Subject: Flameproof drone that flies and drives

Hello,

We inspect chemical plants and support works fire brigades. After a leak we want to send in a machine instead of a person. We need a flameproof six-rotor drone on driven wheels: it flies over bunds and pipe racks, lands, and then drives on between the tanks.

It will work in Zone 1 with hydrogen about, so it has to pass IEC 60079 for gas group IIC and temperature class T6. It works outdoors in rain, from -20 to 50 °C.

Take-off mass should stay within 30 kg. We want 25 minutes in the air and a 3 kg payload under the belly, usually a gas sensor or a camera. If the payload and the wheels can't fly together, tell us what has to come off.

On the ground it should drive at 0.9 m/s or more, turn on the spot on dry concrete, stand still on a ramp with the power off, and clear hoses and sills 80 mm high.

It travels in a van with other equipment. Packed, it may take up no more than 1.2 by 1.2 m of floor and 1.1 m of height. One person must be able to pack it without tools, and without parts that come loose and get lost.

We expect to take 60 a year across our sites and partner brigades. The build cost should stay near 25,000 euros each, and we don't want to pay for expensive tooling at that number. Processes and suppliers are up to you.

Please tell us plainly where a target can't be met.

Regards,
Head of emergency equipment

The designer's answer:

**What the brief loads**

At 30 kg each rotor carries 49 N in hover. For control in wind I want about twice that, so a rotor's full thrust is set at 100 N. Landing is taken as 3 g on two wheels, with wheels and payload aboard, which I estimate at 38 kg in all: 38 × 9.81 × 3 / 2 = 559 N a wheel. The third load is an explosion inside the shells, taken as 8 bar, with a test at 12 bar.

**Propellers against battery and van**

With 760 mm propellers the ideal hover power at 30 kg is about 1.95 kW. At an assumed 60% overall efficiency that is 3.25 kW. Propellers of 610 mm would need 3.25 × 760 / 610 = 4.05 kW. Propellers of 914 mm would need rotors 1,004 mm from the centre; folded at the same hinge, their pods would hang only 62 mm above the ground. I take 760 mm on an 850 mm radius, which leaves 90 mm between discs. Three propellers turn each way, so their torques cancel.

The 12S, 32 Ah pack holds 44.4 × 32 = 1,421 Wh.

**A round body for 8 bar**

A square box 318 mm wide and 271 mm high would need flat walls over 7 mm thick to stay near 400 MPa. A round wall of 1.5 mm sees 0.8 × 157.5 / 1.5 = 84 MPa. So the body is two drums, 318 and 290 mm across, in 7075. Floor and lid are flat, so they are 2.1 mm skins on ribs.

The joints are long spigots with 25 mm of flame path and 0.09 mm of play. Pressure lifts the upper drum with π × 147² × 0.8 = 54 kN, or 4.5 kN on each of twelve M5 screws. Prying adds to that, so they are of class 12.9.

At 60 a year I turn and mill the drums from stock. A casting would need a pattern and would still need every joint machined, which the cost aim doesn't favour.

**Six motors, each in its own shell**

Each propeller is driven directly. The motor gives 2.2 N m continuously and 3.3 N m at peak, against an estimated 1.6 N m in hover at 30 kg and 2.0 N m at 38 kg. Full thrust takes about 1.6 × 100 / 49 = 3.3 N m, all of the peak, so a thrust stand must show whether a stronger motor is needed. Two 6001 bearings carry the shaft, and the upper one takes the thrust. The shaft leaves through a bronze bush 14 mm long with 0.2 mm of play, which is the flame path.

The stator is bonded to a tower on the base, which leads its heat to a ribbed can. The can is an extrusion: 360 a year justify one simple die, and nearly all the ribs come ready from it. Base and cover are turned from 6061.

**Arms that lift holds shut**

Fixed arms would leave the aircraft over 1.7 m wide. Arms that fold sideways clash, because the outer half is 476 mm long to the rotor and the neighbouring fold is only 374 mm away. So the arms fold down, about a pin 20 mm below their axis.

Lift then presses the two knuckles together. The moment is 100 × 0.476 = 47.6 N m. Over the 41.5 mm from pin to upper edge that is 1.15 kN, or 20 MPa in the 6 mm pin in double shear. On the ground a sprung hook on top carries the arm's weight. Its pull runs through its own pivot, so load can't open it, and a thumb can.

The tubes are bought carbon, 38 mm with a 1 mm wall. At the root clamp's mouth they see 100 × 622 = 62 N m, or 59 MPa. The knuckles are milled from 7075.

**Wheels without more shells**

Hub motors would need four more flameproof housings. Instead, each aluminium axle tube is the shell of the two gearmotors inside it. Steered wheels would add moving joints and drives, so the machine steers by a difference in speed.

Turning on dry concrete at a friction of 0.6 takes 0.6 × 38 × 9.81 × 0.277 / (4 × 0.367) = 42 N a wheel, or 5.5 N m at the 130 mm radius. The bought gearmotor gives 6 N m, and 9 N m at peak. Its brake closes when the current is off.

A hardened stub axle runs in its own two bearings, so landing loads miss the gearbox. Carbon legs, splayed 20 degrees, carry two rails, and the axles are clamped under these. A cross brace keeps the legs from spreading. A landing on the two wheels of one side bends them instead. Any hard landing also bends the rails between leg and axle, with 559 × 0.183 = 102 N m, or 256 MPa in their 1 mm carbon wall. Both have to be tested. The clamps are profiled from plate and the corner plates laser-cut, so neither needs tooling.

**Equipment and cables**

Six speed controllers lie on the drum's floor on thermal pads. Above them stand the power board, a deck of electronics, and the battery on a tray. The pack's 250 mm diagonal passes the lid's 268 mm opening.

One 9 mm cable runs inside each arm, with slack for the fold. The wheels' 4 mm cables run down the legs and along the rails. Only between rail and axle, among the clamps, does a wheel's cable lie open, for about 15 mm.

**Assembly and service**

The leg frame is bonded in a jig and bolted under the lower drum. Axles and wheels follow, then the arms, each with its finished motor pod. Controllers, deck and tray go in from above. Upper drum, battery and lid close the body, and the propeller blades come last.

An arm's cable unplugs in its pod and a wheel's cable in the drum, so each unit can be replaced. There is no charging socket: the battery is charged or changed with the lid's twelve screws out, in a safe area.

**Check against the brief**

- **IEC 60079, IIC T6:** to be tested. With floor spokes of 6.4 mm, lid ribs of 3 mm and skins of 1.8 mm, I estimate floor and lid at two thirds to four fifths of yield at 8 bar, so the 12 bar test could take them to 1.5 × 4 / 5 = 1.2 times yield. So the spokes are 8.4 mm, the ribs 4 mm and the skins 2.1 mm. With 40 mm of skin, a spoke's section modulus is then 903 mm³ instead of 713, and the lid's ribs and the skins gain more. That leaves 1.2 × 713 / 903 = 0.95 of yield at most, which is a thin margin on a guess, so floor and lid must be worked out by finite elements before release. M3 screws in the pods might reach their proof load in that test. The M4 screws, in wider ears, reach 5.03 / 8.78 = 57% of theirs. T6 allows 85 °C outside; the heat of motor cans and axle tubes on a 50 °C day is still to be worked out.
- **Take-off mass, 30 kg:** missed. I estimate 35 kg with wheels, before cables and payload, and about 25.5 kg without the wheel module. No cheap change saves those 5 kg: may it fly on wheels at over 35 kg, without payload?
- **Payload, 3 kg:** to be weighed. It can stay within 30 kg only without the wheel module (both axles with their wheels and clamps), at about 28.5 kg before cables and dampers. With wheels it makes 38 kg, and full thrust is 1.6 times that weight, short of the two I want for wind, so that load needs stronger motors or the wheels off. Even without payload it is only 1.7 times, so on wheels it should fly only in light wind until tests show more.
- **Flight, 25 minutes:** missed. With wheels it is about 17 minutes with a fifth of the battery in reserve, and 15 with payload. Without wheels it is about 23 with payload; only without both might it pass 25, at about 27 before cables, which a flight has to show. At the full 30 kg it is 0.8 × 1,421 × 60 / 3,250 = 21, so the payload needs over 25 / 21 × 32 = 38 Ah. A larger pack would pass 30 kg and meet the lid, which is under 8 mm above the strap, so the cells must be denser. If there are none, would 21 minutes do, and under 17 with wheels?
- **Driving, 0.9 m/s:** met by calculation at the battery's nominal voltage: about 75 rpm on 260 mm tyres gives about 1.0 m/s. It holds 0.9 m/s down to about 44.4 × 0.9 / 1.0 = 40 V, or 3.3 V a cell.
- **Turning on concrete:** 5.5 of 6 N m by calculation; grippier ground uses the peak torque. To be tested.
- **Standing on a ramp:** brakes fitted; holding to be tested.
- **Hoses and sills, 80 mm:** missed on sharp sills; hoses are to be tested. The underside clears them, with 101 mm under the axle clamps' screw heads, but the wheels must climb them too. At an 80 mm edge, 120 mm ahead of its axle, a rear wheel carries about a third of 35 kg: 35 × 9.81 / 3 × 0.12 = 13.7 N m. The front wheels' pull saves under 3 of that, and the peak is 9. So it needs stronger gearmotors, and larger wheels for grip, which raise the torque further; or may such sills be flown over?
- **Packed size:** met, 1,022 mm across the widest pair of folded arms, about 915 mm the other way, and 998 mm high over the handles.
- **Packing without tools:** met for the folding; latches and blades move by hand and nothing comes off. An arm passes the corner housing by an estimated 5 mm, so it is let down with care. Letting it down safely is missed: each hinge needs a damper, as a dropped arm could crush fingers there, and its room and mass are still to be worked out. One person can't safely lift 35 kg into the van, so a bought folding ramp of 2.4 m has to come with it to drive up, and a trolley for when the wheels are off. Up to a van floor taken as 0.6 m high, each wheel needs 35 × 9.81 × 0.6 / 2.4 × 0.13 / 4 = 2.8 N m. Held by friction alone, a folded blade could slip and strike the ramp, as it reaches 380 mm from a rotor 272 mm up. So a captive strap on each arm, of conductive hook-and-loop tape, goes round both blades; in flight it lies wound on the arm.
- **-20 to 50 °C:** missed at the hot end. The sealed pack warms by an estimated 25 K in a flight and calls for a landing at 60 °C, so full flights end at about 35 °C outside. The denser cells must also be allowed well over 50 + 25 = 75 °C, as the 25 K is a guess; failing that, would shorter flights above 35 °C do? Cold and rain are to be tested.
- **25,000 euros:** not costed; quotes have to settle it before release. Stock material, one simple extrusion die, laser-cut sheet, and bought tubes, motors and gearmotors serve it.

**Not yet in the model**

- Release waits for: hinge dampers, the ramp and trolley, stopping plugs for the leg bushings when the wheels are off, larger wheels with stronger gearmotors unless sills may be flown over and, unless shorter flights will do, denser cells that stand the heat.

design.py (build123d, millimetres) builds the pieces and their assembly, and ends with product, the parts list, where each made piece names the folder of its shop programs. Part 1 of 4:

FILE: design.py
"""Flameproof land-and-air hexacopter: six folding arms on a two-drum body, over four driven wheels."""

import math

from build123d import *


# ---- Shop standards
PITCH = {3: 0.5, 4: 0.7, 5: 0.8, 6: 1.0}  # ISO metric coarse
CLEAR = {3: 3.4, 4: 4.5, 5: 5.5, 6: 6.6}  # ISO 273 medium
CAP_HEAD = {3: (5.5, 2.5), 4: (7, 3), 5: (8.5, 4), 6: (10, 5)}  # ISO 4762: head and key
LEAD = 0.5  # lead-in of bores and spigots
BOND = 0.1  # glue line and clamp play, on the diameter
FLAME_GAP, POD_GAP = 0.09, 0.04  # play of the flameproof spigots of body and pods, on the diameter
PIN_PRESS = 0.02  # dowel holes are reamed this much under size
ROOT_FILLET = 3  # where a lug meets its sleeve
EDGE_BREAK = 0.3  # of the square edges that a hand meets
DRILL_POINT = 140

# ---- Main axes
ARM_ANGLES = range(0, 360, 60)
ARM_Z = 768
ROTOR_R = 850
FOLD_R = 374
FOLD_ANGLE = 90
AXLE_Y, AXLE_Z, WHEEL_X = 277, 130, 367

# ---- Body
BODY_Z = 689
DRUM_R, DRUM_H = 159, 124
UPPER_R, UPPER_H, FLANGE_T = 145, 139, 9
LID_T = 8
SHELL, DRUM_WALL = 2.1, 1.5  # skin of floor and lid, and wall of the drums
DRUM_SEAT_R, LID_SEAT_R = 147, 134  # 3 of metal stay round every blind hole, as IEC 60079-1 asks
SPIGOT_L, SPIGOT_WALL, SEAT_L = 30.5, 2, 28  # 25 of flame path between O-ring and lead-in
SPIGOT_LEAD = (0.8, 3)  # 15 degrees
BODY_CORD, SEAL_CHAMFER = 1.5, 2.1  # the O-ring lies in the chamfer of the bore, so it lets go with the screws
FLANGE_SCREW_R, LID_SCREW_R, RIM_SCREWS = 152.5, 139.5, 12
RIM_PITCH = 360 / RIM_SCREWS
LID_COUNTERBORE = (9, 5)
FLANGE_COUNTERBORE = (11.4, 5)  # for a flush ISO 4762 M5; no thinner cutter reaches down beside the wall
FLANGE_SINK = FLANGE_COUNTERBORE[0] + 2 * EDGE_BREAK
EXPLOSION_BAR = 8  # the shells are tested at 1.5 times this, so the screws of flange, lid and pods are of class 12.9
FLOOR_T, FLOOR_SPOKES, POCKET_R = 22, 12, 3.5  # the floor is a skin on spokes
FLOOR_KEPT = 1  # spokes, ties and bosses are thicker by this on each side, for the pressure test
SPOKE_W, SPOKE_TAPER_R, TIE_T = 6.4, 60, 2  # from that radius they taper, like their load, to the width of the ties between the bosses
BOSS_WALL = 3.2
BELT_Z = 53  # the wall is thick from here up, behind the arm seats
SCALLOP_D, SCALLOP_R, SCALLOP_ARC = 63, 125.9, 24.5  # lightening between the arm seats
RIM_POCKET_WALL, RIM_POCKET_FLOOR, RIM_POCKET_END = 3.1, 2, 3.3  # both rims are hollow between their screws, outside the flame path; the last in degrees
OVER_SEAT_DEPTH, OVER_SEAT_ARC = 18, 11.5  # those pockets are shallower over an arm seat
SEAT_SLOT, SEAT_SLOT_R = (26, 7, 7.5), 20  # lightening under each root socket: length, width, depth
FLANGE_SCALLOP_D, FLANGE_SCALLOP_R, FLANGE_SCALLOP_ARC, FLANGE_SKIN = 40, 137, 9, 2  # the flange is hollowed from inside between its screws
SEAT_R, SEAT_W = 157, 50
PILOT_D, PILOT_L = 30, 1.5
ROOT_SCREWS = [(a, b) for a in (-19, 19) for b in (-19, 19)]
ARM_BUSHING, SMALL_BUSHING, FINE_PITCH = 16, 10, 1  # M16 x 1 and M10 x 1
BUSHING_L = 9  # over 8 of each thread are engaged
GLAND_THREAD, GLAND_PITCH, GLAND_L = 16, 1.5, 15
GLANDS = [(x, 120) for x in (-54, -18, 18, 54)]
ROD_ANTENNAS = [(-84, -118), (84, -118)]
BREATHER, BUTTON = (0, -120), (0, -143)
SMALL_THREAD_L = 10  # of breather, rod antennas and leg bushings
LID_RIB_Z, RIB_T, LID_POCKET_R = -20, 4, 5.5
HANDLE_X, HANDLE_PITCH, HANDLE_W, HANDLE_H = 80, 120, 20, 38
HANDLE_POST, HANDLE_BAR, HANDLE_SEAT = 20, 6, 15
HANDLE_SCREWS = [(x, y) for x in (-HANDLE_X, HANDLE_X) for y in (-HANDLE_PITCH / 2, HANDLE_PITCH / 2)]

# ---- Arms
TUBE_D, TUBE_WALL, SLEEVE_D = 38, 1, 43
ROOT_BLOCK, ROOT_L, ROOT_FLOOR = 21, 71, 4
ROOT_GRIP, ROOT_THREAD = 7, 5  # under the screw heads, and in the drum
ROOT_HOLLOWS, ROOT_HOLLOW_DEPTH = {6.4: (10.8, 20.6), 4: (4.6, 21.8)}, 18  # blind holes lighten the block from behind: diameter, place along and across each side
ARM_PIN, ARM_PIN_L, ROOT_PIN_X, KNUCKLE_PIN_X = 4, 45, 45, 36  # spring pins clock the tubes in their clamps
LUG_W, LUG_L, LUG_REACH = 16, 18, 7
CLAMP_SCREWS, CLAMP_SCREW_OUT = (4.5, 13.5), 3.5  # from the sleeve's mouth, and outside its skin
SLIT, SLIT_L, SLIT_SAW, SLIT_SAW_OUT = 1.5, 32, 32, 12  # long enough for two M3 to close the play
KNUCKLE_L, KNUCKLE_FLOOR = 66, 10
KNUCKLE_WAY, WAY_FLOOR = 34, -8  # the cable's way is flat above the hinge
KEEL_ROOT = 9.2
HINGE_Z, HINGE_PIN, HINGE_EYE, BUSH_D = -20, 6, 8, 8
FORK_W, FORK_L, TONGUE_W, TONGUE_L, SIDE_PLAY = 24, 12, 12, 14, 0.2
HEEL = SLEEVE_D / 2 + LUG_REACH + HINGE_Z  # the tongue's heel is flush with the keel
HEEL_START, FORK_BACK, FORK_RELIEF = 7, 13, 2.5  # the heel meets the fork's back at the full fold
POST_W, LEVER_WEB, LATCH_PIN, POST_SLOT_Z = 16, 8, 4, 23
LEVER_X, LEVER_Z, LEVER_SLOPE, LEVER_OPEN = 70, 30, 4, 8
HOOK_REACH, LEVER_NOSE, LEVER_TAIL = 75, 87, 31
HOOK_DEPTH, HOOK_PLAY = 7, 0.15  # the play outlasts the scatter of three pins and the hook
HOOK_RAMP = 6  # degrees; it catches an arm that is let go just short of home
LEVER_FOOT = (-12, -7.7)  # holds the hook at the catch pin's height while the arm is folded
LEVER_UNDER, LEVER_TOP, LEVER_EYE = 5.5, 9.5, 4.5
LEVER_HEAD_W, LEVER_HEAD_L, LEVER_W = 20, 45, 13
CATCH_POST_L, CATCH_POST_Z = 12, 39.5
LEVER_POST = (56, 86)
SHELF_Z = 19.8  # the lever's post overhangs the tube
SPRING_ARM, SPRING_D, SPRING_WIRE, SPRING_COILS, SPRING_FREE = 11, 7, 1, 7, 19.5
SPRING_SEAT_D, SPRING_SEAT = 7.6, 1.5
MOUNT_R, MOUNT_W, MOUNT_SPAN, MOUNT_EAR, MOUNT_SCREW_Y = 290, 20, 60, 5, 26
MOUNT_ARCH, MOUNT_BLOCK, MOUNT_BLOCK_W, MOUNT_BOSS, MOUNT_BOSS_D = 22, 30, 24, 38, 15
MAST_D, MAST_SEAT, PUCK_D, PUCK_Z = 8, 26, 63, 875
RTK_ARMS, PUCK_ARM = (0, 3), 2
SPLIT = 0.3  # each half of a clamp stops this short of the middle

# ---- Motor pods: z from the arm's axis, x outward from the rotor's
BRACKET_BACK, BRACKET_FRONT, BRACKET_MOUTH, BRACKET_W = -64, 44, -116, 123
BRACKET_Z, POD_Z, BRACKET_TOP = -36, -31, 27
BRACKET_WALL, CHEEK_T, BRACKET_CORNER = 2.5, 1.8, 32
BRACKET_OPENING, FRONT_STRIP = 95, 1.5  # the floor is open under the motor's base
BRACKET_WAY, BRACKET_RECESS, RECESS_RIM = 36, 3.5, 2  # room for the gland, and lightening under the floor
GUSSET = [(-30, BRACKET_TOP), (BRACKET_FRONT, -23)]
WINDOW = [(18, -20), (-40, -20), (-40, 19)]
TUBE_END_X, CROSS_PIN_X, CROSS_PIN = -66, -90, 5
DRAIN_HOLES = [(x, y) for x in (-26, 26) for y in (-49, 49)]
CAN_R, CAN_BORE_R, CAN_Z, CAN_TOP = 51.5, 50, -28, 57
FIN_R, FIN_T, FIN_ANGLES = 56, 1.6, (-28, -14, 0, 14, 28)
POD_SCREW, EAR_R, EAR_H = 40, 4.5, 8
POD_SCREWS = [(x, y) for x in (-POD_SCREW, POD_SCREW) for y in (-POD_SCREW, POD_SCREW)]
EAR_RELIEF_D, EAR_RELIEF_R = 40, 54  # a rib, lower than the fins, is left to brace each pair of ears
ENTRY_X, ENTRY_Z, ENTRY_W = -59, 7.5, 22  # the gland's boss; the cable passes over the cross pin
POD_SPIGOT, POD_SPIGOT_WALL, POD_WALL, COVER_WALL = 16.5, 2.5, 2.5, 2  # 13 of flame path beyond the O-ring
POD_CORD, POD_GROOVE, GROOVE_LAND = 1.5, (2, 1.1), 1  # ISO 3601 piston groove, width and depth, and its distance from the root
COVER_FLANGE, COVER_STEP, COVER_NECK = 62, (32.5, 74), (21, 91)
COVER_RIM_R, COVER_HAUNCH = 45.5, 9  # the spigot thickens inward behind its O-ring groove, where the ears twist it
SEAL_DRAIN, SEAL_DRAIN_Z, SEAL_DRAIN_L = 3, 81, 6  # lets rain out of the V-ring's recess, toward the arm
STATOR_D, STATOR_BORE, STATOR_Z, STACK = 81, 34, 14, 15
TOWER_R, TOWER_ROOF, TOWER_HOLLOW = 19, 0.5, 22
HEAT_PLATE_R, HEAT_PLATE_T = 32, 4.5  # tower and plate lead the stator's heat to the can, at 0.7 K/W
PHASE_PLUG, PHASE_PLUG_Y, PHASE_PITCH = (35, 22, 8.5), 32, 7
MAGNET_RING_D, MAGNET_RING_BORE, AIR_GAP = 89, 86, 0.5
BELL_HUB_Z, BELL_Z, BELL_T, BELL_SPOKES = 32, 36, 2, 8
ROTOR_BEARING = (12, 28, 8, 17.1)  # 6001: bore, outside, width, inner ring
LOWER_BEARING_Z, UPPER_BEARING_Z, BEARING_BOSS_R = 2, 57, 16.5
FLAME_BUSH_D, FLAME_BUSH_Z, FLAME_PATH, FLAME_BORE, FLAME_SHAFT = 16, 66, 14, 12.1, 11.9
HUB_Z, SHAFT_END_D, SHAFT_TOP, SHAFT_COLLAR = 84.5, 10, 93.7, 14
BELL_KEY, HUB_KEY = (4, 10, 39, 2.5), (3, 8, 89, 1.8)  # DIN 6885: width, length, middle, seat depth
HUB_BAR_Z, HUB_TOP, HUB_SEAT, HUB_DISC, BAR_W = 93, 98, 94, 31, 20
HUB_LEAD, HUB_WASHER_T = 0.3, 1.6
BLADE_PIVOT, BLADE_ROOT_T, WASHER_T, CLAMP_PLATE_T = 26, 9.4, 0.8, 4
PIVOT_D, BLADE_SWING = 6, (-152, 129)  # a blade folds until it meets its mate or the hub
BLADE_Z = HUB_TOP + WASHER_T + BLADE_ROOT_T / 2
CLAMP_PLATE_Z = HUB_TOP + 2 * WASHER_T + BLADE_ROOT_T
BLADE_ROWS = [  # radius; leading edge y, z; trailing edge y, z; thickness
    (37, -9.5, 0, 9.5, 0, 8), (48, -10, 1, 11, -1.5, 7), (61, -12, 2, 19, -7, 6), (80, -14.5, 3, 29.5, -13, 5),
    (110, -15, 3, 32, -13.5, 4.5), (150, -14.5, 3.3, 30.5, -11, 4), (200, -12, 3.6, 28, -7.5, 3.2),
    (260, -9, 3.8, 26, -3.5, 2.6), (315, -4, 3.6, 24.5, -0.5, 2), (348, 1, 3.2, 24, 1, 1.5),
    (369, 8, 2.8, 24, 1.7, 1.1), (380, 17, 2.4, 24, 1.9, 0.7)]

# ---- Undercarriage
LEG_D, LEG_SPLAY, LEG_Y = 24, 20, 80
RAIL_X, RAIL_Z, RAIL_END, BRACE_Z = 290, 188, 314, 435
LEG_TOP_X = RAIL_X - (BODY_Z - RAIL_Z) * math.tan(math.radians(LEG_SPLAY))
BRACE_X = RAIL_X - (BRACE_Z - RAIL_Z) * math.tan(math.radians(LEG_SPLAY))
LEG_SPAN = (BODY_Z - RAIL_Z) / math.cos(math.radians(LEG_SPLAY))
LEG_TOPS = [(x, y) for x in (-LEG_TOP_X, LEG_TOP_X) for y in (-LEG_Y, LEG_Y)]
SOCKET_D, TEE_L, TEE_SEAT, TEE_WAY, TEE_VENT = 28, 50, 19, 20, 15.8
LEG_BRACKET_L, LEG_BRACKET_T, LEG_BRACKET_H, LEG_TONGUE_W = 34, 3.5, 14.5, 20
LEG_SCREW_X, LEG_BOLT_X, LEG_BOLT_Z, LEG_WAY = 11, 12, -8.5, 7
LEG_NECK, LEG_SEAT, LEG_PIN_AT, LEG_LUG, LEG_MOUTH = 22, 25, 33, (40, 50), 54  # along the leg from the floor
LEG_PIN, LEG_LUG_W = 4, 10
LEG_BYPASS = (14, 7)  # a recess under the tube's seat lets the cable step round the pin
FOAM_D, FOAM_WALL, FOAM_START = 45, 11, 150
AXLE_D, AXLE_END = 40, 314
AXLE_WALL, AXLE_SEAT_D, AXLE_WAY, AXLE_WAY_Z, AXLE_DRAIN_Z = 1.2, 38, 11, -29, -45
CLAMP_DOWEL_X = 3  # a third screw enters the rail, and sets the axle's place on it
CORNER_X, CLAMP_PITCH, CLAMP_L, CLAMP_T = 281, 50, 60, 8
PLATE_Z, PLATE_T = 160, 3
RAIL_CLAMP_H, AXLE_CAP_H = RAIL_Z - PLATE_Z - PLATE_T, 25
CORNER_SCREWS = [(x, y) for x in (-CLAMP_PITCH / 2, CLAMP_PITCH / 2) for y in (-CLAMP_PITCH / 2, CLAMP_PITCH / 2)]
HOUSING_R, HOUSING_L, CAP_T, ECCENTRIC, ECCENTRIC_ANGLE = 36.5, 17.5, 2.5, 10, 24
HOUSING_WALL, HOUSING_FLOOR, HOUSING_SPIGOT, HOUSING_WAY = 1.2, 1.5, 10, 19
CARRIER_T, CARRIER_W, CARRIER_UNDER = 4, 62, 28
# The axle tube is the flameproof shell of its two gearmotors; z runs outward from its end
CARRIER_L, CARRIER_GAP, CARRIER_SCREW_Z = 90, 0.05, -16.5
CARRIER_WAIST, CARRIER_NECK, PARTITION_Z = (14, -21), (10.5, -59), (-78.5, -68)  # radius and start; the wall that closes the shell
CARRIER_GROOVE = (16, -12.5, -3)  # lightening between its two outer lands: radius, start, end
CABLE_SEAL_D, CABLE_SEAL_R, LEAD_SLOT_W, LEAD_NOTCH_R = 5, 13.5, 6, 12.5  # the cable is cemented in that wall
INNER_BEARING = (15, 24, 5, 17.9)  # 6802; the outer one is a 6001, like the rotors'
OUTER_BEARING_Z, INNER_BEARING_Z, CIRCLIP = -7, -57, (29.4, 1.3, 1.2)  # DIN 472 28: groove, its width, ring
STUB_FLAME_BORE, STUB_FLAME_D, STUB_START = 15, 14.8, -89
MOTOR_FLANGE_D, MOTOR_FLANGE_L, MOTOR_FLANGE_RIM, FLANGE_PIN_Z = 33, 8, 1.5, -85.5
GEARBOX_D, GEARBOX_PILOT, GEARBOX_SCREW_R, GEARMOTOR_L = 32, 19, 13, 140
OUTPUT_D, OUTPUT_L, OUTPUT_KEY = 8, 20, (3, 12, 9.5, 1.8)  # key: width, length, middle, seat depth
WHEEL_HEX, WHEEL_HUB, STUB_END = 8, (-10, 6), 69
TYRE_D, TYRE_W, TYRE_CROWN, RIM_R = 260, 82, 11, 82
TREAD_COUNT, TREAD_W, TREAD_DEPTH, TYRE_CELLS, SPOKE_PAIRS = 22, 17, 4, 24, 5

# ---- Equipment inside the body
FLOOR_Z = BODY_Z + FLOOR_T
BOARD_T = 1.6
ESC_R, ESC_SIZE, ESC_EAR, PAD_T = 78, (64, 32, 15), 36, 0.5
PILLARS = [(x, y) for x in (-95, 95) for y in (-55, 55)]
PAYLOAD_HOLES = [(x, y) for x in (-73, 73) for y in (-42, 42)]
POWER_POSTS = [(x, y) for x in (-54, 54) for y in (-31, 31)]
POWER_POST_H, POWER_BOARD_D, POWER_BOARD_T = 20, 140, 2.4
POWER_PLUS, POWER_MINUS, LEAD_HOLE = (35, -6), (35, 18), 6.4
PILLAR_H, SHEET_T = 50, 2
DECK_Z = FLOOR_Z + PILLAR_H
TRAY_Z = DECK_Z + SHEET_T + PILLAR_H
DECK_R, DECK_LOBE, DECK_LOBE_Y, DECK_WINDOW = 98, (96, 222), 6, (36, 32)
BATTERY, BATTERY_PAD_T, SOCKET_Z = (150, 200, 105), 3, 80
TRAY_WING, TRAY_LIP, TRAY_BEND_R = (254, 144), 20, 2
WING_WINDOW, WING_WINDOW_X = (28, 50), 106
STRAP_Y, STRAP_W, STRAP_T = 38, 25, 1.2
BLADE_STRAP_X, BLADE_STRAP_TURNS = 250, 4  # inward from the rotor; in flight it lies wound on the arm
STANDOFF_H = 8
UNITS = {  # middle, size, screw pattern
    "controller": ((0, 0), (44, 64, 18), (30, 50)),
    "switch": ((68, -18), (44, 52, 22), (30, 40)),
    "radio": ((0, -76), (70, 50, 18), (60, 40)),
    "computer": ((-59, 0), (60, 78, 24), (50, 68)),
    "receiver": ((66, 36), (34, 36, 12), (24, 26)),
    "converter": ((0, 80), (94, 72, BOARD_T), (86, 64)),
    "fuse": ((112, 0), (26, 90, 26), (0, 70)),
    "barrier": ((-104, 0), (36, 92, BOARD_T), (28, 84))}
STUD_Y, STUD_BOSS = 12, (14, 8)  # the main switch's two terminals stand on its top
DAMPER_D, DAMPER_H = 10, 6
WHEEL_PLUGS = [(x, y) for x in (-43, 43) for y in (-12, 12)]  # on the converter board
CONTROL_PLUG, COMPUTER_PLUG, AUXILIARY_PLUG, PLUG_H = (4, -31), (-20, -31), (19, 22), 8
DRIVER_X, DRIVER_SIZE, HEADER = 31, (15.2, 20.3), 2.5  # the wheels' driver modules stand on that board
BARRIER_Y, BARRIER_PLUG_Y, COAX_XS, COAX_YS = -8, 18, (-13, 7), (24, 32)  # on the barrier board


# ---- Features that several pieces share
LOW, HIGH = (Align.CENTER, Align.CENTER, Align.MIN), (Align.CENTER, Align.CENTER, Align.MAX)
MIDDLE = [(0, 0)]


def polar(radius, angle):
    return radius * math.cos(math.radians(angle)), radius * math.sin(math.radians(angle))


def ring(radius, count, first=0):
    return [polar(radius, first + 360 * k / count) for k in range(count)]


def pattern(unit, placed=True):
    """The screw holes of a unit, on its sheet or about its own middle."""
    middle, _, (along, across) = UNITS[unit]
    x, y = middle if placed else (0, 0)
    return sorted({(x + i * along / 2, y + j * across / 2) for i in (-1, 1) for j in (-1, 1)})


def top(z):
    return Plane.XY.offset(z)


def under(z):
    """A face that looks down; its y runs against the piece's."""
    return Plane((0, 0, z), x_dir=(1, 0, 0), z_dir=(0, 0, -1))


def side(y):
    """A face at that y that looks toward -y, with the piece's x and z."""
    return Plane.XZ.offset(-y)


def flipped(spots):
    return [(x, -y) for x, y in spots]


def turned(profile, mode=Mode.ADD):
    """Revolves a list of (radius, z) about z."""
    with BuildSketch(Plane.XZ) as section:
        Polygon(*profile, align=None)
    revolve(section.sketch, Axis.Z, mode=mode)


def drilled(face, spots, d, depth):
    with Locations(face), Locations(*spots):
        Cylinder(d / 2, depth, align=HIGH, mode=Mode.SUBTRACT)


def blind(face, spots, d, depth):
    """A hole that ends in the drill's point."""
    drilled(face, spots, d, depth)
    with Locations(face.offset(-depth)), Locations(*spots):
        Cone(0, d / 2, d / 2 / math.tan(math.radians(DRILL_POINT / 2)), align=HIGH, mode=Mode.SUBTRACT)


def tapped(face, spots, size, engaged):
    """A blind thread for a screw that goes in so far, with run-out for the tap and room for its chips."""
    pitch = PITCH[size]
    drilled(face, spots, size, engaged + 1.6 * pitch)
    blind(face, spots, size - pitch, engaged + 3.3 * pitch)


def countersunk(face, spots, d, mouth):
    with Locations(face), Locations(*spots):
        Cone(d / 2, mouth / 2, (mouth - d) / 2, align=HIGH, mode=Mode.SUBTRACT)


def bored(face, d, depth, spots=MIDDLE):
    drilled(face, spots, d, depth)
    countersunk(face, spots, d, d + 2 * LEAD)


def ring_groove(radius, root, way, groove):
    """The O-ring groove of a spigot that runs from z = root the given way."""
    near, far = root + way * GROOVE_LAND, root + way * (GROOVE_LAND + groove[0])
    return [(radius - groove[1], near), (radius + 1, near), (radius + 1, far), (radius - groove[1], far)]


def spigot_tip(radius):
    """The long lead-in of a body spigot that hangs from z = 0."""
    return [(radius - SPIGOT_LEAD[0], -SPIGOT_L), (radius, SPIGOT_LEAD[1] - SPIGOT_L)]


def seal_chamfer(radius, mouth):
    return [(radius + SEAL_CHAMFER, mouth), (radius, mouth - SEAL_CHAMFER)]


def cutter_room(sketch, radius, kept=0):
    """What a cutter can clear of a pocket's outline, with so much more metal kept all along it; the cutter's radius is radius - kept."""
    return [Face(face.outer_wire().offset_2d(-radius).offset_2d(radius - kept)) for face in sketch.faces() if face.area > 25 * radius ** 2]


def lug(start, end, width, reach, sleeve=SLEEVE_D, root=ROOT_FILLET):
    """A lug along a sleeve on x, standing out to z = reach."""
    with BuildSketch(Plane.YZ.offset(start)) as section:
        Circle(sleeve / 2)
        with Locations((0, reach / 2)):
            Rectangle(width, abs(reach))
        fillet([v for v in section.vertices() if abs(abs(v.X) - width / 2) < 1e-3 and abs(v.Y) < sleeve / 2], root)
    extrude(section.sketch, end - start)


def slit_and_screws(mouth, slit_end, screws, width=LUG_W, sleeve=SLEEVE_D):
    """Saws a clamp lug open from the sleeve's mouth, and drills and taps it for M3."""
    with BuildSketch(Plane.XZ) as saw:
        with Locations(((mouth + slit_end) / 2, -sleeve / 2 - SLIT_SAW_OUT)):
            SlotCenterToCenter(abs(mouth - slit_end), SLIT_SAW)
    extrude(saw.sketch, SLIT / 2, both=True, mode=Mode.SUBTRACT)
    spots = [(x, -sleeve / 2 - CLAMP_SCREW_OUT) for x in screws]
    drilled(side(-width / 2), spots, CLEAR[3], width / 2)
    drilled(side(0), spots, 3, width / 2)


def clamp_screw_xs(mouth, way):
    return [mouth + way * x for x in CLAMP_SCREWS]


def tube_clamp(mouth, way, seat, pin_x, pin=ARM_PIN):
    """Lug, bore, slit and pin hole of a sleeve that takes an arm tube; from its mouth the bore runs the given way along x."""
    lug(*sorted((mouth, mouth + way * LUG_L)), LUG_W, -SLEEVE_D / 2 - LUG_REACH)
    bored(Plane((mouth, 0, 0), z_dir=(-way, 0, 0)), TUBE_D + BOND, abs(seat - mouth))
    slit_and_screws(mouth, mouth + way * SLIT_L, clamp_screw_xs(mouth, way))
    drilled(side(-SLEEVE_D / 2), [(pin_x, 0)], pin, SLEEVE_D)


def eared_outline():
    """Flange of the motor's base and cover: round, with an ear for each screw."""
    with BuildSketch() as outline:
        Circle(CAN_R)
        for angle in (45, 135):
            SlotCenterToCenter(2 * math.hypot(POD_SCREW, POD_SCREW), 2 * EAR_R, rotation=angle)
        fillet([v for v in outline.vertices() if abs(math.hypot(v.X, v.Y) - CAN_R) < 1e-3 and min(abs(v.X), abs(v.Y)) > 1], ROOT_FILLET)
    return outline.sketch


def keyway(key, shaft, start, end):
    """DIN 6885 keyway of a hub, toward +x."""
    with Locations((0, 0, start)):
        Box(keyway_reach(key, shaft), key[0], end - start, align=(Align.MIN, Align.CENTER, Align.MIN), mode=Mode.SUBTRACT)


def keyway_reach(key, shaft):
    return shaft / 2 - key[3] + key[0] + 0.2


# ---- Body
DRUM_OUTSIDE = [(DRUM_R - EDGE_BREAK, 0), (DRUM_R, EDGE_BREAK), (DRUM_R, DRUM_H - EDGE_BREAK), (DRUM_R - EDGE_BREAK, DRUM_H)]
DRUM_INSIDE = [*seal_chamfer(DRUM_SEAT_R, DRUM_H), (DRUM_SEAT_R, FLOOR_T)]
LEG_SCREWS = [(x + way * LEG_SCREW_X, y) for x, y in LEG_TOPS for way in (-1, 1)]
ESC_SCREWS = [polar(ESC_R + way * ESC_EAR, angle) for angle in ARM_ANGLES for way in (-1, 1)]
SMALL_PORTS = [*LEG_TOPS, *ROD_ANTENNAS, BREATHER]


def floor_pockets():
    """The pockets between the spokes, bosses and ties under the floor"""
    spoke = [(0, SPOKE_W / 2), (SPOKE_TAPER_R, SPOKE_W / 2), (DRUM_R, TIE_T / 2)]
    with BuildSketch() as plan:
        Circle(DRUM_R - DRUM_WALL)
        with PolarLocations(0, FLOOR_SPOKES):
            Polygon(*flipped(spoke), *spoke[::-1], align=None, mode=Mode.SUBTRACT)
        for x, y in LEG_TOPS:
            with Locations(Pos(x, y)):
                SlotOverall(LEG_BRACKET_L, SMALL_BUSHING + 2 * BOSS_WALL, mode=Mode.SUBTRACT)
            with Locations(Pos(x, y) * Rot(0, 0, 0 if x > 0 else 180)):
                Rectangle(DRUM_R, TIE_T, align=(Align.MIN, Align.CENTER), mode=Mode.SUBTRACT)
            with Locations(Pos(x, math.copysign(x, y) * math.tan(2 * math.pi / FLOOR_SPOKES)) * Rot(0, 0, math.copysign(90, y))):
                Rectangle(DRUM_R, TIE_T, align=(Align.MIN, Align.CENTER), mode=Mode.SUBTRACT)
        with Locations((0, GLANDS[0][1])):
            Rectangle(2 * GLANDS[0][1] * math.tan(2 * math.pi / FLOOR_SPOKES), TIE_T, mode=Mode.SUBTRACT)
        for x, y in ROD_ANTENNAS:
            with Locations(*[Pos(x, y) * Rot(0, 0, math.degrees(math.atan2(y, x)) - math.copysign(turn, x)) for turn in (0, 90)]):
                Rectangle(DRUM_R - math.hypot(x, y), TIE_T, align=(Align.MIN, Align.CENTER), mode=Mode.SUBTRACT)
        for spots, d in (([*GLANDS, BUTTON, BREATHER], GLAND_THREAD), (ROD_ANTENNAS, SMALL_BUSHING), (PAYLOAD_HOLES, 10), (PILLARS, 5), (ESC_SCREWS + POWER_POSTS, 3)):
            with Locations(*spots):  # the bosses of breather and payload screws are larger, since their holes cut a spoke
                Circle(d / 2 + BOSS_WALL, mode=Mode.SUBTRACT)
    return cutter_room(plan.sketch, POCKET_R, FLOOR_KEPT)


def arc_pockets(radius, width, spans, floor, mouth):
    """Slots along a circle about z, each between two angles."""
    with BuildSketch(top(floor)) as slots:
        for first, last in spans:
            SlotArc(Edge.make_circle(radius, start_angle=first, end_angle=last), width)
    extrude(slots.sketch, mouth - floor, mode=Mode.SUBTRACT)


def rim_pocket(seat_r, outside_r):
    """Radius and width of the pockets in a rim. The piece above shuts them, on a greased face"""
    inner, outer = seat_r + RIM_POCKET_WALL, outside_r - DRUM_WALL
    return (inner + outer) / 2, outer - inner


def between_screws(first, margin):
    return [(first + RIM_PITCH * k + margin, first + RIM_PITCH * (k + 1) - margin) for k in range(RIM_SCREWS)]


SCALLOPS = [(angle + 30 - SCALLOP_ARC / 2, angle + 30 + SCALLOP_ARC / 2) for angle in ARM_ANGLES]
BESIDE_SEATS = [sorted((angle + way * OVER_SEAT_ARC, angle + way * (RIM_PITCH - RIM_POCKET_END))) for angle in ARM_ANGLES for way in (-1, 1)]
LOWER_RIM_POCKETS = [(between_screws(0, RIM_POCKET_END), DRUM_H - OVER_SEAT_DEPTH, DRUM_H), (BESIDE_SEATS, DRUM_H - SEAT_L + RIM_POCKET_FLOOR, DRUM_H - OVER_SEAT_DEPTH)]


def make_lower_drum():
    with BuildPart() as drum:
        turned([(0, 0), *DRUM_OUTSIDE, *DRUM_INSIDE, (0, FLOOR_T)])
        with Locations(top(FLOOR_T)):
            Cylinder(DRUM_R - DRUM_WALL, BELT_Z - FLOOR_T, align=LOW, mode=Mode.SUBTRACT)
        arc_pockets(SCALLOP_R, SCALLOP_D, SCALLOPS, BELT_Z, DRUM_H - SEAT_L)
        for pockets in LOWER_RIM_POCKETS:
            arc_pockets(*rim_pocket(DRUM_SEAT_R, DRUM_R), *pockets)
        extrude(floor_pockets(), FLOOR_T - SHELL, dir=(0, 0, 1), mode=Mode.SUBTRACT)
        for angle in ARM_ANGLES:
            seat = Plane((*polar(SEAT_R, angle), ARM_Z - BODY_Z), x_dir=(0, 0, 1), z_dir=(*polar(1, angle), 0))
            with Locations(seat):
                Box(SEAT_W + 0.4, 2 * SEAT_W, 5, align=LOW, mode=Mode.SUBTRACT)
            with BuildSketch(seat), PolarLocations(SEAT_SLOT_R, 4):
                SlotOverall(*SEAT_SLOT[:2], rotation=90)
            extrude(amount=-SEAT_SLOT[2], mode=Mode.SUBTRACT)
            drilled(seat, MIDDLE, PILOT_D, PILOT_L)
            drilled(seat, MIDDLE, ARM_BUSHING, 15)
            tapped(seat, ROOT_SCREWS, 4, ROOT_THREAD)
        tapped(top(DRUM_H), ring(FLANGE_SCREW_R, RIM_SCREWS), 5, 8)
        drilled(top(FLOOR_T), [*GLANDS, BUTTON], GLAND_THREAD, FLOOR_T)
        drilled(top(FLOOR_T), SMALL_PORTS, SMALL_BUSHING, FLOOR_T)
        tapped(top(FLOOR_T), ESC_SCREWS + POWER_POSTS, 3, 6)
        tapped(top(FLOOR_T), PILLARS, 5, 7)
        tapped(under(0), flipped(LEG_SCREWS), 4, 6.5)
        tapped(under(0), flipped(PAYLOAD_HOLES), 5, 7)  # payload mount
    return drum.part


UPPER_SPIGOT_R = DRUM_SEAT_R - FLAME_GAP / 2
UPPER_FOOT = [*spigot_tip(UPPER_SPIGOT_R), (UPPER_SPIGOT_R, 0), (DRUM_R - EDGE_BREAK, 0), (DRUM_R, EDGE_BREAK)]
UPPER_WALL = [(UPPER_R - EDGE_BREAK, UPPER_H), (UPPER_R, UPPER_H - EDGE_BREAK), (UPPER_R, FLANGE_T), (DRUM_R - EDGE_BREAK, FLANGE_T), (DRUM_R, FLANGE_T - EDGE_BREAK)]
UPPER_MOUTH = [*seal_chamfer(LID_SEAT_R, UPPER_H), (LID_SEAT_R, UPPER_H - SEAT_L)]
UPPER_INSIDE = [(DRUM_SEAT_R - SPIGOT_WALL, -SPIGOT_L), (DRUM_SEAT_R - SPIGOT_WALL, -1.5), (UPPER_R - DRUM_WALL, 0), (UPPER_R - DRUM_WALL, UPPER_H - SEAT_L)]
LID_SCREWS = ring(LID_SCREW_R, RIM_SCREWS, RIM_PITCH / 2)
FLANGE_SCALLOPS = between_screws(0, (RIM_PITCH - FLANGE_SCALLOP_ARC) / 2)
UPPER_RIM_POCKETS = (between_screws(RIM_PITCH / 2, RIM_POCKET_END), UPPER_H - SEAT_L + RIM_POCKET_FLOOR, UPPER_H)


def make_upper_drum():
    with BuildPart() as drum:
        turned([*UPPER_FOOT, *UPPER_WALL[::-1], *UPPER_MOUTH, *UPPER_INSIDE[::-1]])
        arc_pockets(FLANGE_SCALLOP_R, FLANGE_SCALLOP_D, FLANGE_SCALLOPS, FLANGE_SKIN, FLANGE_T - FLANGE_SKIN)
        arc_pockets(*rim_pocket(LID_SEAT_R, UPPER_R), *UPPER_RIM_POCKETS)
        drilled(top(FLANGE_T), ring(FLANGE_SCREW_R, RIM_SCREWS), CLEAR[5], FLANGE_T)
        drilled(top(FLANGE_T), ring(FLANGE_SCREW_R, RIM_SCREWS), *FLANGE_COUNTERBORE)
        countersunk(top(FLANGE_T), ring(FLANGE_SCREW_R, RIM_SCREWS), FLANGE_COUNTERBORE[0], FLANGE_SINK)
        tapped(top(UPPER_H), LID_SCREWS, 5, 9)
    return drum.part


LID_SPIGOT_R, LID_ROOM_R = LID_SEAT_R - FLAME_GAP / 2, LID_SEAT_R - SPIGOT_WALL
LID_FOOT = [*spigot_tip(LID_SPIGOT_R), (LID_SPIGOT_R, 0), (UPPER_R - EDGE_BREAK, 0), (UPPER_R, EDGE_BREAK)]
LID_RIM = [(UPPER_R - LEAD, LID_T), (UPPER_R, LID_T - LEAD)]
LID_INSIDE = [(LID_ROOM_R, -SPIGOT_L), (LID_ROOM_R, LID_RIB_Z)]


def make_lid():
    with BuildPart() as lid:
        turned([(0, LID_RIB_Z), *LID_INSIDE[::-1], *LID_FOOT, *LID_RIM[::-1], (0, LID_T)])
        with BuildSketch(mode=Mode.PRIVATE) as plan:  # ribs against the explosion pressure
            Circle(LID_ROOM_R - LEAD)
            slant = math.degrees(math.atan2(HANDLE_PITCH / 2, HANDLE_X))
            for angle in (0, slant, 90, -slant):
                Rectangle(2 * UPPER_R, RIB_T, rotation=angle, mode=Mode.SUBTRACT)
            with Locations(*HANDLE_SCREWS):
                Circle(7, mode=Mode.SUBTRACT)
        extrude([room.moved(Pos(0, 0, LID_RIB_Z)) for room in cutter_room(plan.sketch, LID_POCKET_R)], LID_T - SHELL - LID_RIB_Z, dir=(0, 0, 1), mode=Mode.SUBTRACT)
        drilled(top(LID_T), LID_SCREWS, CLEAR[5], LID_T)
        drilled(top(LID_T), LID_SCREWS, *LID_COUNTERBORE)
        tapped(top(LID_T), HANDLE_SCREWS, 6, 10)
    return lid.part


def make_handle():
    outer, inner = (HANDLE_PITCH + HANDLE_POST) / 2, (HANDLE_PITCH - HANDLE_POST) / 2
    spots = [(-HANDLE_PITCH / 2, 0), (HANDLE_PITCH / 2, 0)]
    with BuildPart() as handle:
        with BuildSketch(Plane.XZ) as outline:
            Polygon((-outer, 0), (outer, 0), (outer, 14), (outer - 14, HANDLE_H), (14 - outer, HANDLE_H), (-outer, 14), align=None)
            fillet(outline.vertices().filter_by(lambda v: v.Y > 1), 6)
            RectangleRounded(2 * inner, 2 * (HANDLE_H - HANDLE_BAR), 9, mode=Mode.SUBTRACT)
        extrude(amount=HANDLE_W / 2, both=True)
        drilled(top(HANDLE_H), spots, 13, HANDLE_H - HANDLE_SEAT)
        drilled(top(HANDLE_H), spots, CLEAR[6], HANDLE_H)
    return handle.part


# ---- Arms: x outward, z up
def make_root_socket():
    with BuildPart() as socket:
        with BuildSketch(Plane.YZ):
            RectangleRounded(SEAT_W, SEAT_W, 2)
        extrude(amount=ROOT_BLOCK)
        with BuildSketch(Plane.YZ):
            Circle(SLEEVE_D / 2)
        extrude(amount=ROOT_L)
        with BuildSketch(Plane.YZ):
            Circle((PILOT_D - BOND) / 2)
        extrude(amount=0.3 - PILOT_L)
        tube_clamp(ROOT_L, -1, ROOT_FLOOR, ROOT_PIN_X)
        drilled(Plane.YZ.offset(ROOT_FLOOR), MIDDLE, 26, ROOT_FLOOR + PILOT_L)
        drilled(Plane.YZ.offset(ROOT_BLOCK), ROOT_SCREWS, 7.6, ROOT_BLOCK - ROOT_GRIP)
        drilled(Plane.YZ.offset(ROOT_BLOCK), ROOT_SCREWS, CLEAR[4], ROOT_BLOCK)
        for d, (along, across) in ROOT_HOLLOWS.items():
            spots = [spot for a in (-along, along) for b in (-across, across) for spot in ((a, b), (b, a))]
            blind(Plane((0, 0, 0), x_dir=(0, 1, 0), z_dir=(-1, 0, 0)), spots, d, ROOT_HOLLOW_DEPTH)
    return socket.part


LEVER_PLACE = Pos(LEVER_X, 0, LEVER_Z) * Rot(0, LEVER_SLOPE, 0)
CATCH = (LEVER_PLACE * Pos(-HOOK_REACH, 0, 0)).position
SPRING_TOP = (LEVER_PLACE * Pos(SPRING_ARM, 0, LEVER_UNDER + SPRING_SEAT)).position
SPRING_Z = POST_SLOT_Z - SPRING_SEAT
SPRING_L = round(SPRING_TOP.Z - SPRING_Z - SPRING_D / 2 * math.tan(math.radians(LEVER_SLOPE)), 1)
POST_SLOT = LEVER_WEB + 2 * SIDE_PLAY
KEEL_Z, EYE_ROOM_TOP, CHEEK_ROOM = HINGE_Z - HEEL, HINGE_Z + HINGE_EYE + 1.7, (FORK_W - TONGUE_W) / 2 + 2 * SIDE_PLAY


def knuckle_way():
    """The cable's way through a knuckle's floor"""
    with BuildSketch(Plane.YZ) as way:
        Circle(KNUCKLE_WAY / 2)
        with Locations((0, WAY_FLOOR)):
            Rectangle(KNUCKLE_WAY, KNUCKLE_WAY, align=(Align.CENTER, Align.MAX), mode=Mode.SUBTRACT)
        fillet(way.vertices().group_by(Axis.Y)[0], 5.5)
    extrude(way.sketch, KNUCKLE_FLOOR, both=True, mode=Mode.SUBTRACT)


def eye_rooms(ys, width, start):
    """Slots for the other knuckle's eyes, open below."""
    with BuildSketch(Plane.YZ.offset(start)) as rooms, Locations(*[(y, EYE_ROOM_TOP) for y in ys]):
        RectangleRounded(width, SLEEVE_D, 1.5, align=(Align.CENTER, Align.MAX))
    extrude(rooms.sketch, HEEL - start, mode=Mode.SUBTRACT)


def make_inner_knuckle():
    with BuildPart() as knuckle:
        with BuildSketch(Plane.YZ):
            Circle(SLEEVE_D / 2)
        extrude(amount=-KNUCKLE_L)
        lug(-CATCH_POST_L, 0, POST_W, CATCH_POST_Z)
        lug(-FORK_L, 0, FORK_W, HINGE_Z - FORK_BACK)
        lug(LUG_L - KNUCKLE_L, -FORK_L, LUG_W, KEEL_Z, root=KEEL_ROOT)
        with Locations((-FORK_RELIEF, 0, HINGE_Z - HINGE_EYE)):  # room for the folded sleeve
            Box(FORK_L, 2 * FORK_W, FORK_BACK, align=(Align.MIN, Align.CENTER, Align.MAX), mode=Mode.SUBTRACT)
        with BuildSketch(Plane.XZ), Locations((0, HINGE_Z)):
            Circle(HINGE_EYE)
        extrude(amount=FORK_W / 2, both=True)
        eye_rooms([0], TONGUE_W + 2 * SIDE_PLAY, -HEEL)
        with Locations((0, 0, POST_SLOT_Z)):
            Box(3 * CATCH_POST_L, POST_SLOT, CATCH_POST_Z, align=LOW, mode=Mode.SUBTRACT)
        tube_clamp(-KNUCKLE_L, 1, -KNUCKLE_FLOOR, -KNUCKLE_PIN_X)
        knuckle_way()
        drilled(side(-SLEEVE_D / 2), [(0, HINGE_Z)], HINGE_PIN - PIN_PRESS, SLEEVE_D)
        drilled(side(-POST_W / 2), [(CATCH.X, CATCH.Z)], LATCH_PIN - PIN_PRESS, POST_W)
    return knuckle.part


def make_outer_knuckle():
    start, end = LEVER_POST
    opened = Pos(LEVER_X, 0, LEVER_Z) * Rot(0, LEVER_SLOPE + LEVER_OPEN, 0)
    crest, stop = [(opened * Pos(x, 0, LEVER_UNDER)).position for x in (3, end - LEVER_X + 2)]  # the opened lever lies on this slope
    with BuildPart() as knuckle:
        with BuildSketch(Plane.YZ):
            Circle(SLEEVE_D / 2)
        extrude(amount=KNUCKLE_L)
        lug(start, KNUCKLE_L, POST_W, CATCH_POST_Z, root=5.5)
        with Locations((KNUCKLE_L, 0, SHELF_Z)):
            Box(end - KNUCKLE_L, POST_W, CATCH_POST_Z - SHELF_Z, align=(Align.MIN, Align.CENTER, Align.MIN))
        with BuildSketch(Plane.XZ):
            Polygon((start, POST_SLOT_Z + 2), (KNUCKLE_L, crest.Z), (crest.X, crest.Z), (stop.X, stop.Z), (stop.X, 50), (start, 50), align=None)
        extrude(amount=POST_W, both=True, mode=Mode.SUBTRACT)
        with Locations((LEVER_X, 0, POST_SLOT_Z)):
            Box(2 * (end - start), POST_SLOT, CATCH_POST_Z, align=LOW, mode=Mode.SUBTRACT)
        drilled(top(POST_SLOT_Z), [(SPRING_TOP.X, 0)], SPRING_SEAT_D, SPRING_SEAT)
        lug(0, HEEL_START, TONGUE_W, HINGE_Z - HINGE_EYE)
        lug(HEEL_START, TONGUE_L, TONGUE_W, KEEL_Z)
        lug(TONGUE_L, KNUCKLE_L - LUG_L, LUG_W, KEEL_Z, root=KEEL_ROOT)
        with BuildSketch(Plane.XZ), Locations((0, HINGE_Z)):
            Circle(HINGE_EYE)
        extrude(amount=TONGUE_W / 2, both=True)
        eye_rooms([way * (TONGUE_W + CHEEK_ROOM) / 2 for way in (-1, 1)], CHEEK_ROOM, 0)
        tube_clamp(KNUCKLE_L, -1, KNUCKLE_FLOOR, KNUCKLE_PIN_X)
        knuckle_way()
        drilled(side(-SLEEVE_D / 2), [(0, HINGE_Z)], BUSH_D, (SLEEVE_D + TONGUE_W) / 2)
        drilled(side(-POST_W / 2), [(LEVER_X, LEVER_Z)], LATCH_PIN - PIN_PRESS, POST_W)
    return knuckle.part


HINGE_BUSH_R, HINGE_BUSH_BORE = BUSH_D / 2 + 0.015, HINGE_PIN + 0.05  # the bore closes by 0.02 in the press
HINGE_BUSH_OUTSIDE = [(HINGE_BUSH_R - 0.2, TONGUE_W), (HINGE_BUSH_R, TONGUE_W - 0.5), (HINGE_BUSH_R, 0)]


def make_hinge_bush():
    with BuildPart() as bush:
        turned([(0, TONGUE_W), *HINGE_BUSH_OUTSIDE, (0, 0)])
        drilled(top(TONGUE_W), MIDDLE, HINGE_BUSH_BORE, TONGUE_W)
    return bush.part


LEVER_BORE = LATCH_PIN + 0.03


def make_latch_lever():
    """Its origin is the pivot. The hook's face stands square to the line from the catch pin, so the arm's weight can't open it."""
    pin = LATCH_PIN / 2
    hook, rib = -HOOK_REACH - pin - HOOK_PLAY, 2
    tip = hook - (HOOK_DEPTH - pin) * math.tan(math.radians(HOOK_RAMP))
    with BuildPart() as lever:
        with BuildSketch(Plane.XZ) as outline:
            Polygon((-LEVER_NOSE, LEVER_TOP), (-LEVER_NOSE, 3.5), (tip - 1, -HOOK_DEPTH), (tip, -HOOK_DEPTH), (hook, -pin), (hook, pin), (hook + 7, pin), (hook + 7, -6), (-54, -6), (-42, rib),
                    (-16, rib), LEVER_FOOT, (LEVER_EYE, -LEVER_EYE), (LEVER_EYE, LEVER_UNDER), (LEVER_TAIL, LEVER_UNDER), (LEVER_TAIL, LEVER_TOP), align=None)
            at = lambda *spots: [min(outline.vertices(), key=lambda v: math.dist((v.X, v.Y), spot)) for spot in spots]
            fillet(at((hook, pin), (hook + 7, pin), (LEVER_EYE, LEVER_UNDER), (-LEVER_NOSE, LEVER_TOP), (LEVER_TAIL, LEVER_TOP)), 1.5)
            fillet(at((-42, rib), (-16, rib), (LEVER_EYE, -LEVER_EYE)), 4)
            with Locations(*[(LEVER_TAIL - x, LEVER_TOP + 1) for x in (5, 9, 13)]):  # thumb grip
                Circle(1.6, mode=Mode.SUBTRACT)
        extrude(amount=LEVER_HEAD_W / 2, both=True)
        for way in (-1, 1):
            with BuildSketch(side(way * LEVER_WEB / 2)), Locations((0, LEVER_UNDER)):
                Rectangle(3 * LEVER_NOSE, 20, align=(Align.CENTER, Align.MAX))
            extrude(amount=LEVER_HEAD_W, dir=(0, way, 0), mode=Mode.SUBTRACT)
            with BuildSketch(side(way * LEVER_W / 2)), Locations((LEVER_HEAD_L - LEVER_NOSE, 0)):
                Rectangle(LEVER_NOSE, 30, align=(Align.MIN, Align.CENTER))
            extrude(amount=LEVER_HEAD_W, dir=(0, way, 0), mode=Mode.SUBTRACT)
        drilled(side(-LEVER_WEB / 2), MIDDLE, LEVER_BORE, LEVER_WEB)
        drilled(under(LEVER_UNDER), [(SPRING_ARM, 0)], SPRING_SEAT_D, SPRING_SEAT)
    return lever.part


def make_latch_spring():
    return make_tube(SPRING_D, SPRING_L, SPRING_WIRE)


def make_antenna_clamp():
    """Two like halves grip the arm; the upper one takes an antenna's stem or the mast."""
    with BuildPart() as half:
        with BuildSketch(Plane.YZ) as outline:
            Circle(MOUNT_ARCH)
            Rectangle(MOUNT_SPAN, 2 * (SPLIT + MOUNT_EAR))
            Rectangle(MOUNT_BLOCK_W, 2 * MOUNT_BLOCK)
            fillet([v for v in outline.vertices() if abs(math.hypot(v.X, v.Y) - MOUNT_ARCH) < 1e-3 and v.Y > 1], 2.5)
            Circle(TUBE_D / 2, mode=Mode.SUBTRACT)
            with Locations((0, SPLIT)):
                Rectangle(2 * MOUNT_SPAN, MOUNT_SPAN, align=(Align.CENTER, Align.MAX), mode=Mode.SUBTRACT)
        extrude(amount=MOUNT_W / 2, both=True)
        with Locations(top(MOUNT_BLOCK)):
            Cylinder(MOUNT_BOSS_D / 2, MOUNT_BOSS - MOUNT_BLOCK, align=LOW)
        bored(top(MOUNT_BOSS), MAST_D + BOND, MOUNT_BOSS - MAST_SEAT)
        drilled(top(MOUNT_BOSS), MIDDLE, 6, MOUNT_BOSS)
        drilled(top(SPLIT + MOUNT_EAR), [(0, MOUNT_SCREW_Y)], CLEAR[3], MOUNT_EAR)
        drilled(top(SPLIT + MOUNT_EAR), [(0, -MOUNT_SCREW_Y)], 3, MOUNT_EAR)
    return half.part


# ---- Motor pods
def bracket_recess():
    """Lightening under the floor, round its opening and the screws' pads"""
    with BuildSketch() as plan:
        with Locations((BRACKET_BACK + RECESS_RIM, 0)):
            Rectangle(POD_SCREW - BRACKET_BACK - RECESS_RIM, BRACKET_W - 2 * RECESS_RIM, align=(Align.MIN, Align.CENTER))
        fillet(plan.vertices().group_by(Axis.X)[0], BRACKET_CORNER - RECESS_RIM)
        Circle(BRACKET_OPENING / 2 + RECESS_RIM, mode=Mode.SUBTRACT)
        for angle in (45, 135):
            SlotCenterToCenter(2 * math.hypot(POD_SCREW, POD_SCREW), 8, rotation=angle, mode=Mode.SUBTRACT)
    return cutter_room(plan.sketch, 3.2)

def make_motor_bracket():
    with BuildPart() as bracket:
        for inset, cheek, start, mode in ((0, 0, BRACKET_Z, Mode.ADD), (BRACKET_WALL, CHEEK_T, POD_Z, Mode.SUBTRACT)):
            with BuildSketch(top(start)) as plan:
                with Locations((BRACKET_BACK + inset, 0)):
                    Rectangle(BRACKET_FRONT - BRACKET_BACK, BRACKET_W - 2 * cheek, align=(Align.MIN, Align.CENTER))
                fillet(plan.vertices().group_by(Axis.X)[0], BRACKET_CORNER - inset)
            extrude(amount=BRACKET_TOP - start, mode=mode)
        with BuildSketch(Plane.XZ):
            Polygon(*GUSSET, (BRACKET_FRONT, BRACKET_TOP), align=None)
            with BuildSketch(mode=Mode.PRIVATE) as window:
                Polygon(*WINDOW, align=None)
                fillet(window.vertices(), 3)
            add(window.sketch)
        extrude(amount=BRACKET_W, both=True, mode=Mode.SUBTRACT)
        with BuildSketch(Plane.YZ.offset(BRACKET_BACK)):
            Circle(SLEEVE_D / 2)
        extrude(amount=BRACKET_MOUTH - BRACKET_BACK)
        tube_clamp(BRACKET_MOUTH, 1, TUBE_END_X, CROSS_PIN_X, CROSS_PIN)
        drilled(Plane.YZ.offset(BRACKET_BACK + BRACKET_WALL), MIDDLE, BRACKET_WAY, 10)
        extrude([room.moved(Pos(0, 0, BRACKET_Z)) for room in bracket_recess()], BRACKET_RECESS, dir=(0, 0, 1), mode=Mode.SUBTRACT)
        with BuildSketch(top(BRACKET_Z)) as opening:
            Circle(BRACKET_OPENING / 2)
            with Locations((BRACKET_FRONT - FRONT_STRIP, 0)):
                Rectangle(BRACKET_W, BRACKET_W, align=(Align.MIN, Align.CENTER), mode=Mode.SUBTRACT)
            fillet(opening.vertices().group_by(Axis.X)[-1], 12)
        extrude(amount=POD_Z - BRACKET_Z, mode=Mode.SUBTRACT)
        for spots, d in ((POD_SCREWS, CLEAR[4]), (DRAIN_HOLES, 4)):
            drilled(top(POD_Z), spots, d, POD_Z - BRACKET_Z)
    return bracket.part


def can_section():
    """The extruded section, without its bore."""
    with BuildSketch() as section:
        add(eared_outline())
        for quarter in (0, 90):
            for angle in FIN_ANGLES:
                SlotOverall(2 * FIN_R, FIN_T, rotation=quarter + angle)
        Rectangle(-ENTRY_X, ENTRY_W, align=(Align.MAX, Align.CENTER))
    return section.sketch


def make_motor_can():
    with BuildPart() as can:
        with BuildSketch(top(CAN_Z)):
            add(can_section())
        extrude(amount=CAN_TOP - CAN_Z)
        bored(top(CAN_TOP), 2 * CAN_BORE_R, CAN_TOP - CAN_Z)
        countersunk(under(CAN_Z), MIDDLE, 2 * CAN_BORE_R, 2 * (CAN_BORE_R + LEAD))
        drilled(top(CAN_TOP - EAR_H), ring(EAR_RELIEF_R + EAR_RELIEF_D / 2, 4, 45), EAR_RELIEF_D, CAN_TOP - CAN_Z - 2 * EAR_H)
        drilled(top(CAN_TOP), POD_SCREWS, 4, CAN_TOP - CAN_Z)
        with BuildSketch(Plane.YZ.offset(-CAN_R)) as spare:  # above and below the gland's boss, only a fin is left of its rib
            for end, edge in ((ENTRY_Z + ENTRY_W / 2, Align.MIN), (ENTRY_Z - ENTRY_W / 2, Align.MAX)):
                with Locations((0, end)):
                    Rectangle(ENTRY_W + 1, CAN_TOP, align=(Align.CENTER, edge))
            Rectangle(FIN_T, 4 * CAN_TOP, mode=Mode.SUBTRACT)
            fillet([v for v in spare.vertices() if abs(v.Y - ENTRY_Z) < ENTRY_W], 3.2)
        extrude(amount=ENTRY_X + CAN_R, mode=Mode.SUBTRACT)
        with BuildSketch(Plane.YZ.offset(-FIN_R)), Locations((0, ENTRY_Z)):
            Rectangle(ENTRY_W, 4 * CAN_TOP)
            Rectangle(ENTRY_W, ENTRY_W, mode=Mode.SUBTRACT)
        extrude(amount=ENTRY_X + FIN_R, mode=Mode.SUBTRACT)
        drilled(Plane((ENTRY_X, 0, ENTRY_Z), z_dir=(-1, 0, 0)), MIDDLE, ARM_BUSHING, 12)
    return can.part


POD_SPIGOT_R, POD_ROOM_R = CAN_BORE_R - POD_GAP / 2, CAN_BORE_R - POD_SPIGOT_WALL
BEARING_R = ROTOR_BEARING[1] / 2  # both outer rings slide in; the lower one's spring holds the upper one against its shoulder
STATOR_SEAT_R, TOWER_TOP, BASE_TOP = (STATOR_BORE - BOND) / 2, STATOR_Z + STACK, CAN_Z + POD_SPIGOT
BASE_OUTSIDE = [(STATOR_SEAT_R - LEAD, TOWER_TOP), (STATOR_SEAT_R, TOWER_TOP - LEAD), (STATOR_SEAT_R, STATOR_Z), (TOWER_R, STATOR_Z), (TOWER_R, BASE_TOP),
                (POD_SPIGOT_R - LEAD, BASE_TOP), (POD_SPIGOT_R, BASE_TOP - LEAD), (POD_SPIGOT_R, CAN_Z)]
BASE_SEAT = [(BEARING_R + LEAD, TOWER_TOP), (BEARING_R + LEAD, STATOR_Z - 1.5), (BEARING_R, STATOR_Z - 3), (BEARING_R, TOWER_ROOF)]
BASE_HOLLOW = [(POD_ROOM_R, POD_Z), (POD_ROOM_R, BASE_TOP - POD_WALL), (HEAT_PLATE_R, BASE_TOP - POD_WALL), (HEAT_PLATE_R, BASE_TOP - HEAT_PLATE_T),
               (TOWER_HOLLOW / 2, BASE_TOP - HEAT_PLATE_T), (TOWER_HOLLOW / 2, TOWER_ROOF - POD_WALL)]
BASE_GROOVE = ring_groove(POD_SPIGOT_R, CAN_Z, 1, POD_GROOVE)


def make_motor_base():
    """An upturned cup, whose hollow is open to the air."""
    with BuildPart() as base:
        with BuildSketch(top(POD_Z)):
            add(eared_outline())
        extrude(amount=CAN_Z - POD_Z)
        turned([(0, TOWER_ROOF), *BASE_SEAT[::-1], *BASE_OUTSIDE, (0, CAN_Z)])  # tower for stator and lower bearing
        turned([(0, POD_Z), *BASE_HOLLOW, (0, BASE_HOLLOW[-1][1])], Mode.SUBTRACT)
        turned(BASE_GROOVE, Mode.SUBTRACT)
        drilled(top(CAN_Z), POD_SCREWS, CLEAR[4], CAN_Z - POD_Z)
    return base.part


BUSH_TOP, UPPER_BEARING_TOP, COVER_FOOT_Z = FLAME_BUSH_Z + FLAME_PATH, UPPER_BEARING_Z + ROTOR_BEARING[2], CAN_TOP - POD_SPIGOT
COVER_OUTSIDE = [(COVER_NECK[0] - 1.5, COVER_NECK[1]), (COVER_NECK[0], COVER_NECK[1] - 1.5), (COVER_NECK[0], COVER_STEP[1]),
                 (COVER_STEP[0] - LEAD, COVER_STEP[1]), (COVER_STEP[0], COVER_STEP[1] - LEAD), (COVER_STEP[0], COVER_FLANGE)]
COVER_FOOT = [(POD_SPIGOT_R - LEAD, COVER_FOOT_Z), (POD_SPIGOT_R, COVER_FOOT_Z + LEAD), (POD_SPIGOT_R, CAN_TOP)]
COVER_RECESS = [(HUB_DISC / 2 + LEAD, COVER_NECK[1]), (HUB_DISC / 2 + LEAD, BUSH_TOP), (FLAME_BUSH_D / 2, BUSH_TOP)]
COVER_INSIDE = [(POD_ROOM_R, COVER_FOOT_Z), (POD_ROOM_R, UPPER_BEARING_Z - COVER_HAUNCH), (COVER_RIM_R, UPPER_BEARING_Z),
                (BEARING_R + LEAD, UPPER_BEARING_Z), (BEARING_R, UPPER_BEARING_Z + LEAD), (BEARING_R, UPPER_BEARING_TOP),
                (BEARING_R - 2.5, UPPER_BEARING_TOP), (BEARING_R - 2.5, FLAME_BUSH_Z), (FLAME_BUSH_D / 2 + LEAD, FLAME_BUSH_Z), (FLAME_BUSH_D / 2, FLAME_BUSH_Z + LEAD), (FLAME_BUSH_D / 2, BUSH_TOP)]
COVER_GROOVE = ring_groove(POD_SPIGOT_R, CAN_TOP, -1, POD_GROOVE)


def make_motor_cover():
    with BuildPart() as cover:
        turned([*COVER_OUTSIDE, (POD_SPIGOT_R, COVER_FLANGE), *COVER_FOOT[1::-1], *COVER_INSIDE, *COVER_RECESS[1::-1]])
        with BuildSketch(top(CAN_TOP)):
            add(eared_outline())
            Circle(POD_ROOM_R, mode=Mode.SUBTRACT)
        extrude(amount=COVER_FLANGE - CAN_TOP)
        turned(COVER_GROOVE, Mode.SUBTRACT)
        for radius, roof in ((COVER_RIM_R, COVER_FLANGE), (COVER_STEP[0] - COVER_WALL, COVER_STEP[1])):  # hollow round the bearing's boss
            with BuildSketch(top(UPPER_BEARING_Z)):
                Circle(radius)
                Circle(BEARING_BOSS_R, mode=Mode.SUBTRACT)
            extrude(amount=roof - COVER_WALL - UPPER_BEARING_Z, mode=Mode.SUBTRACT)
        drilled(top(COVER_FLANGE), POD_SCREWS, CLEAR[4], COVER_FLANGE - CAN_TOP)
        blind(Plane((-COVER_NECK[0], 0, SEAL_DRAIN_Z), z_dir=(-1, 0, 0)), MIDDLE, SEAL_DRAIN, SEAL_DRAIN_L)
    return cover.part


FLAME_BUSH_R = FLAME_BUSH_D / 2 + 0.02
FLAME_BUSH_OUTSIDE = [(FLAME_BUSH_R - 0.3, FLAME_PATH), (FLAME_BUSH_R, FLAME_PATH - 1), (FLAME_BUSH_R, 0)]


def make_flame_bush():
    with BuildPart() as bush:
        turned([(0, FLAME_PATH), *FLAME_BUSH_OUTSIDE, (0, 0)])
        drilled(top(FLAME_PATH), MIDDLE, FLAME_BORE, FLAME_PATH)
    return bush.part
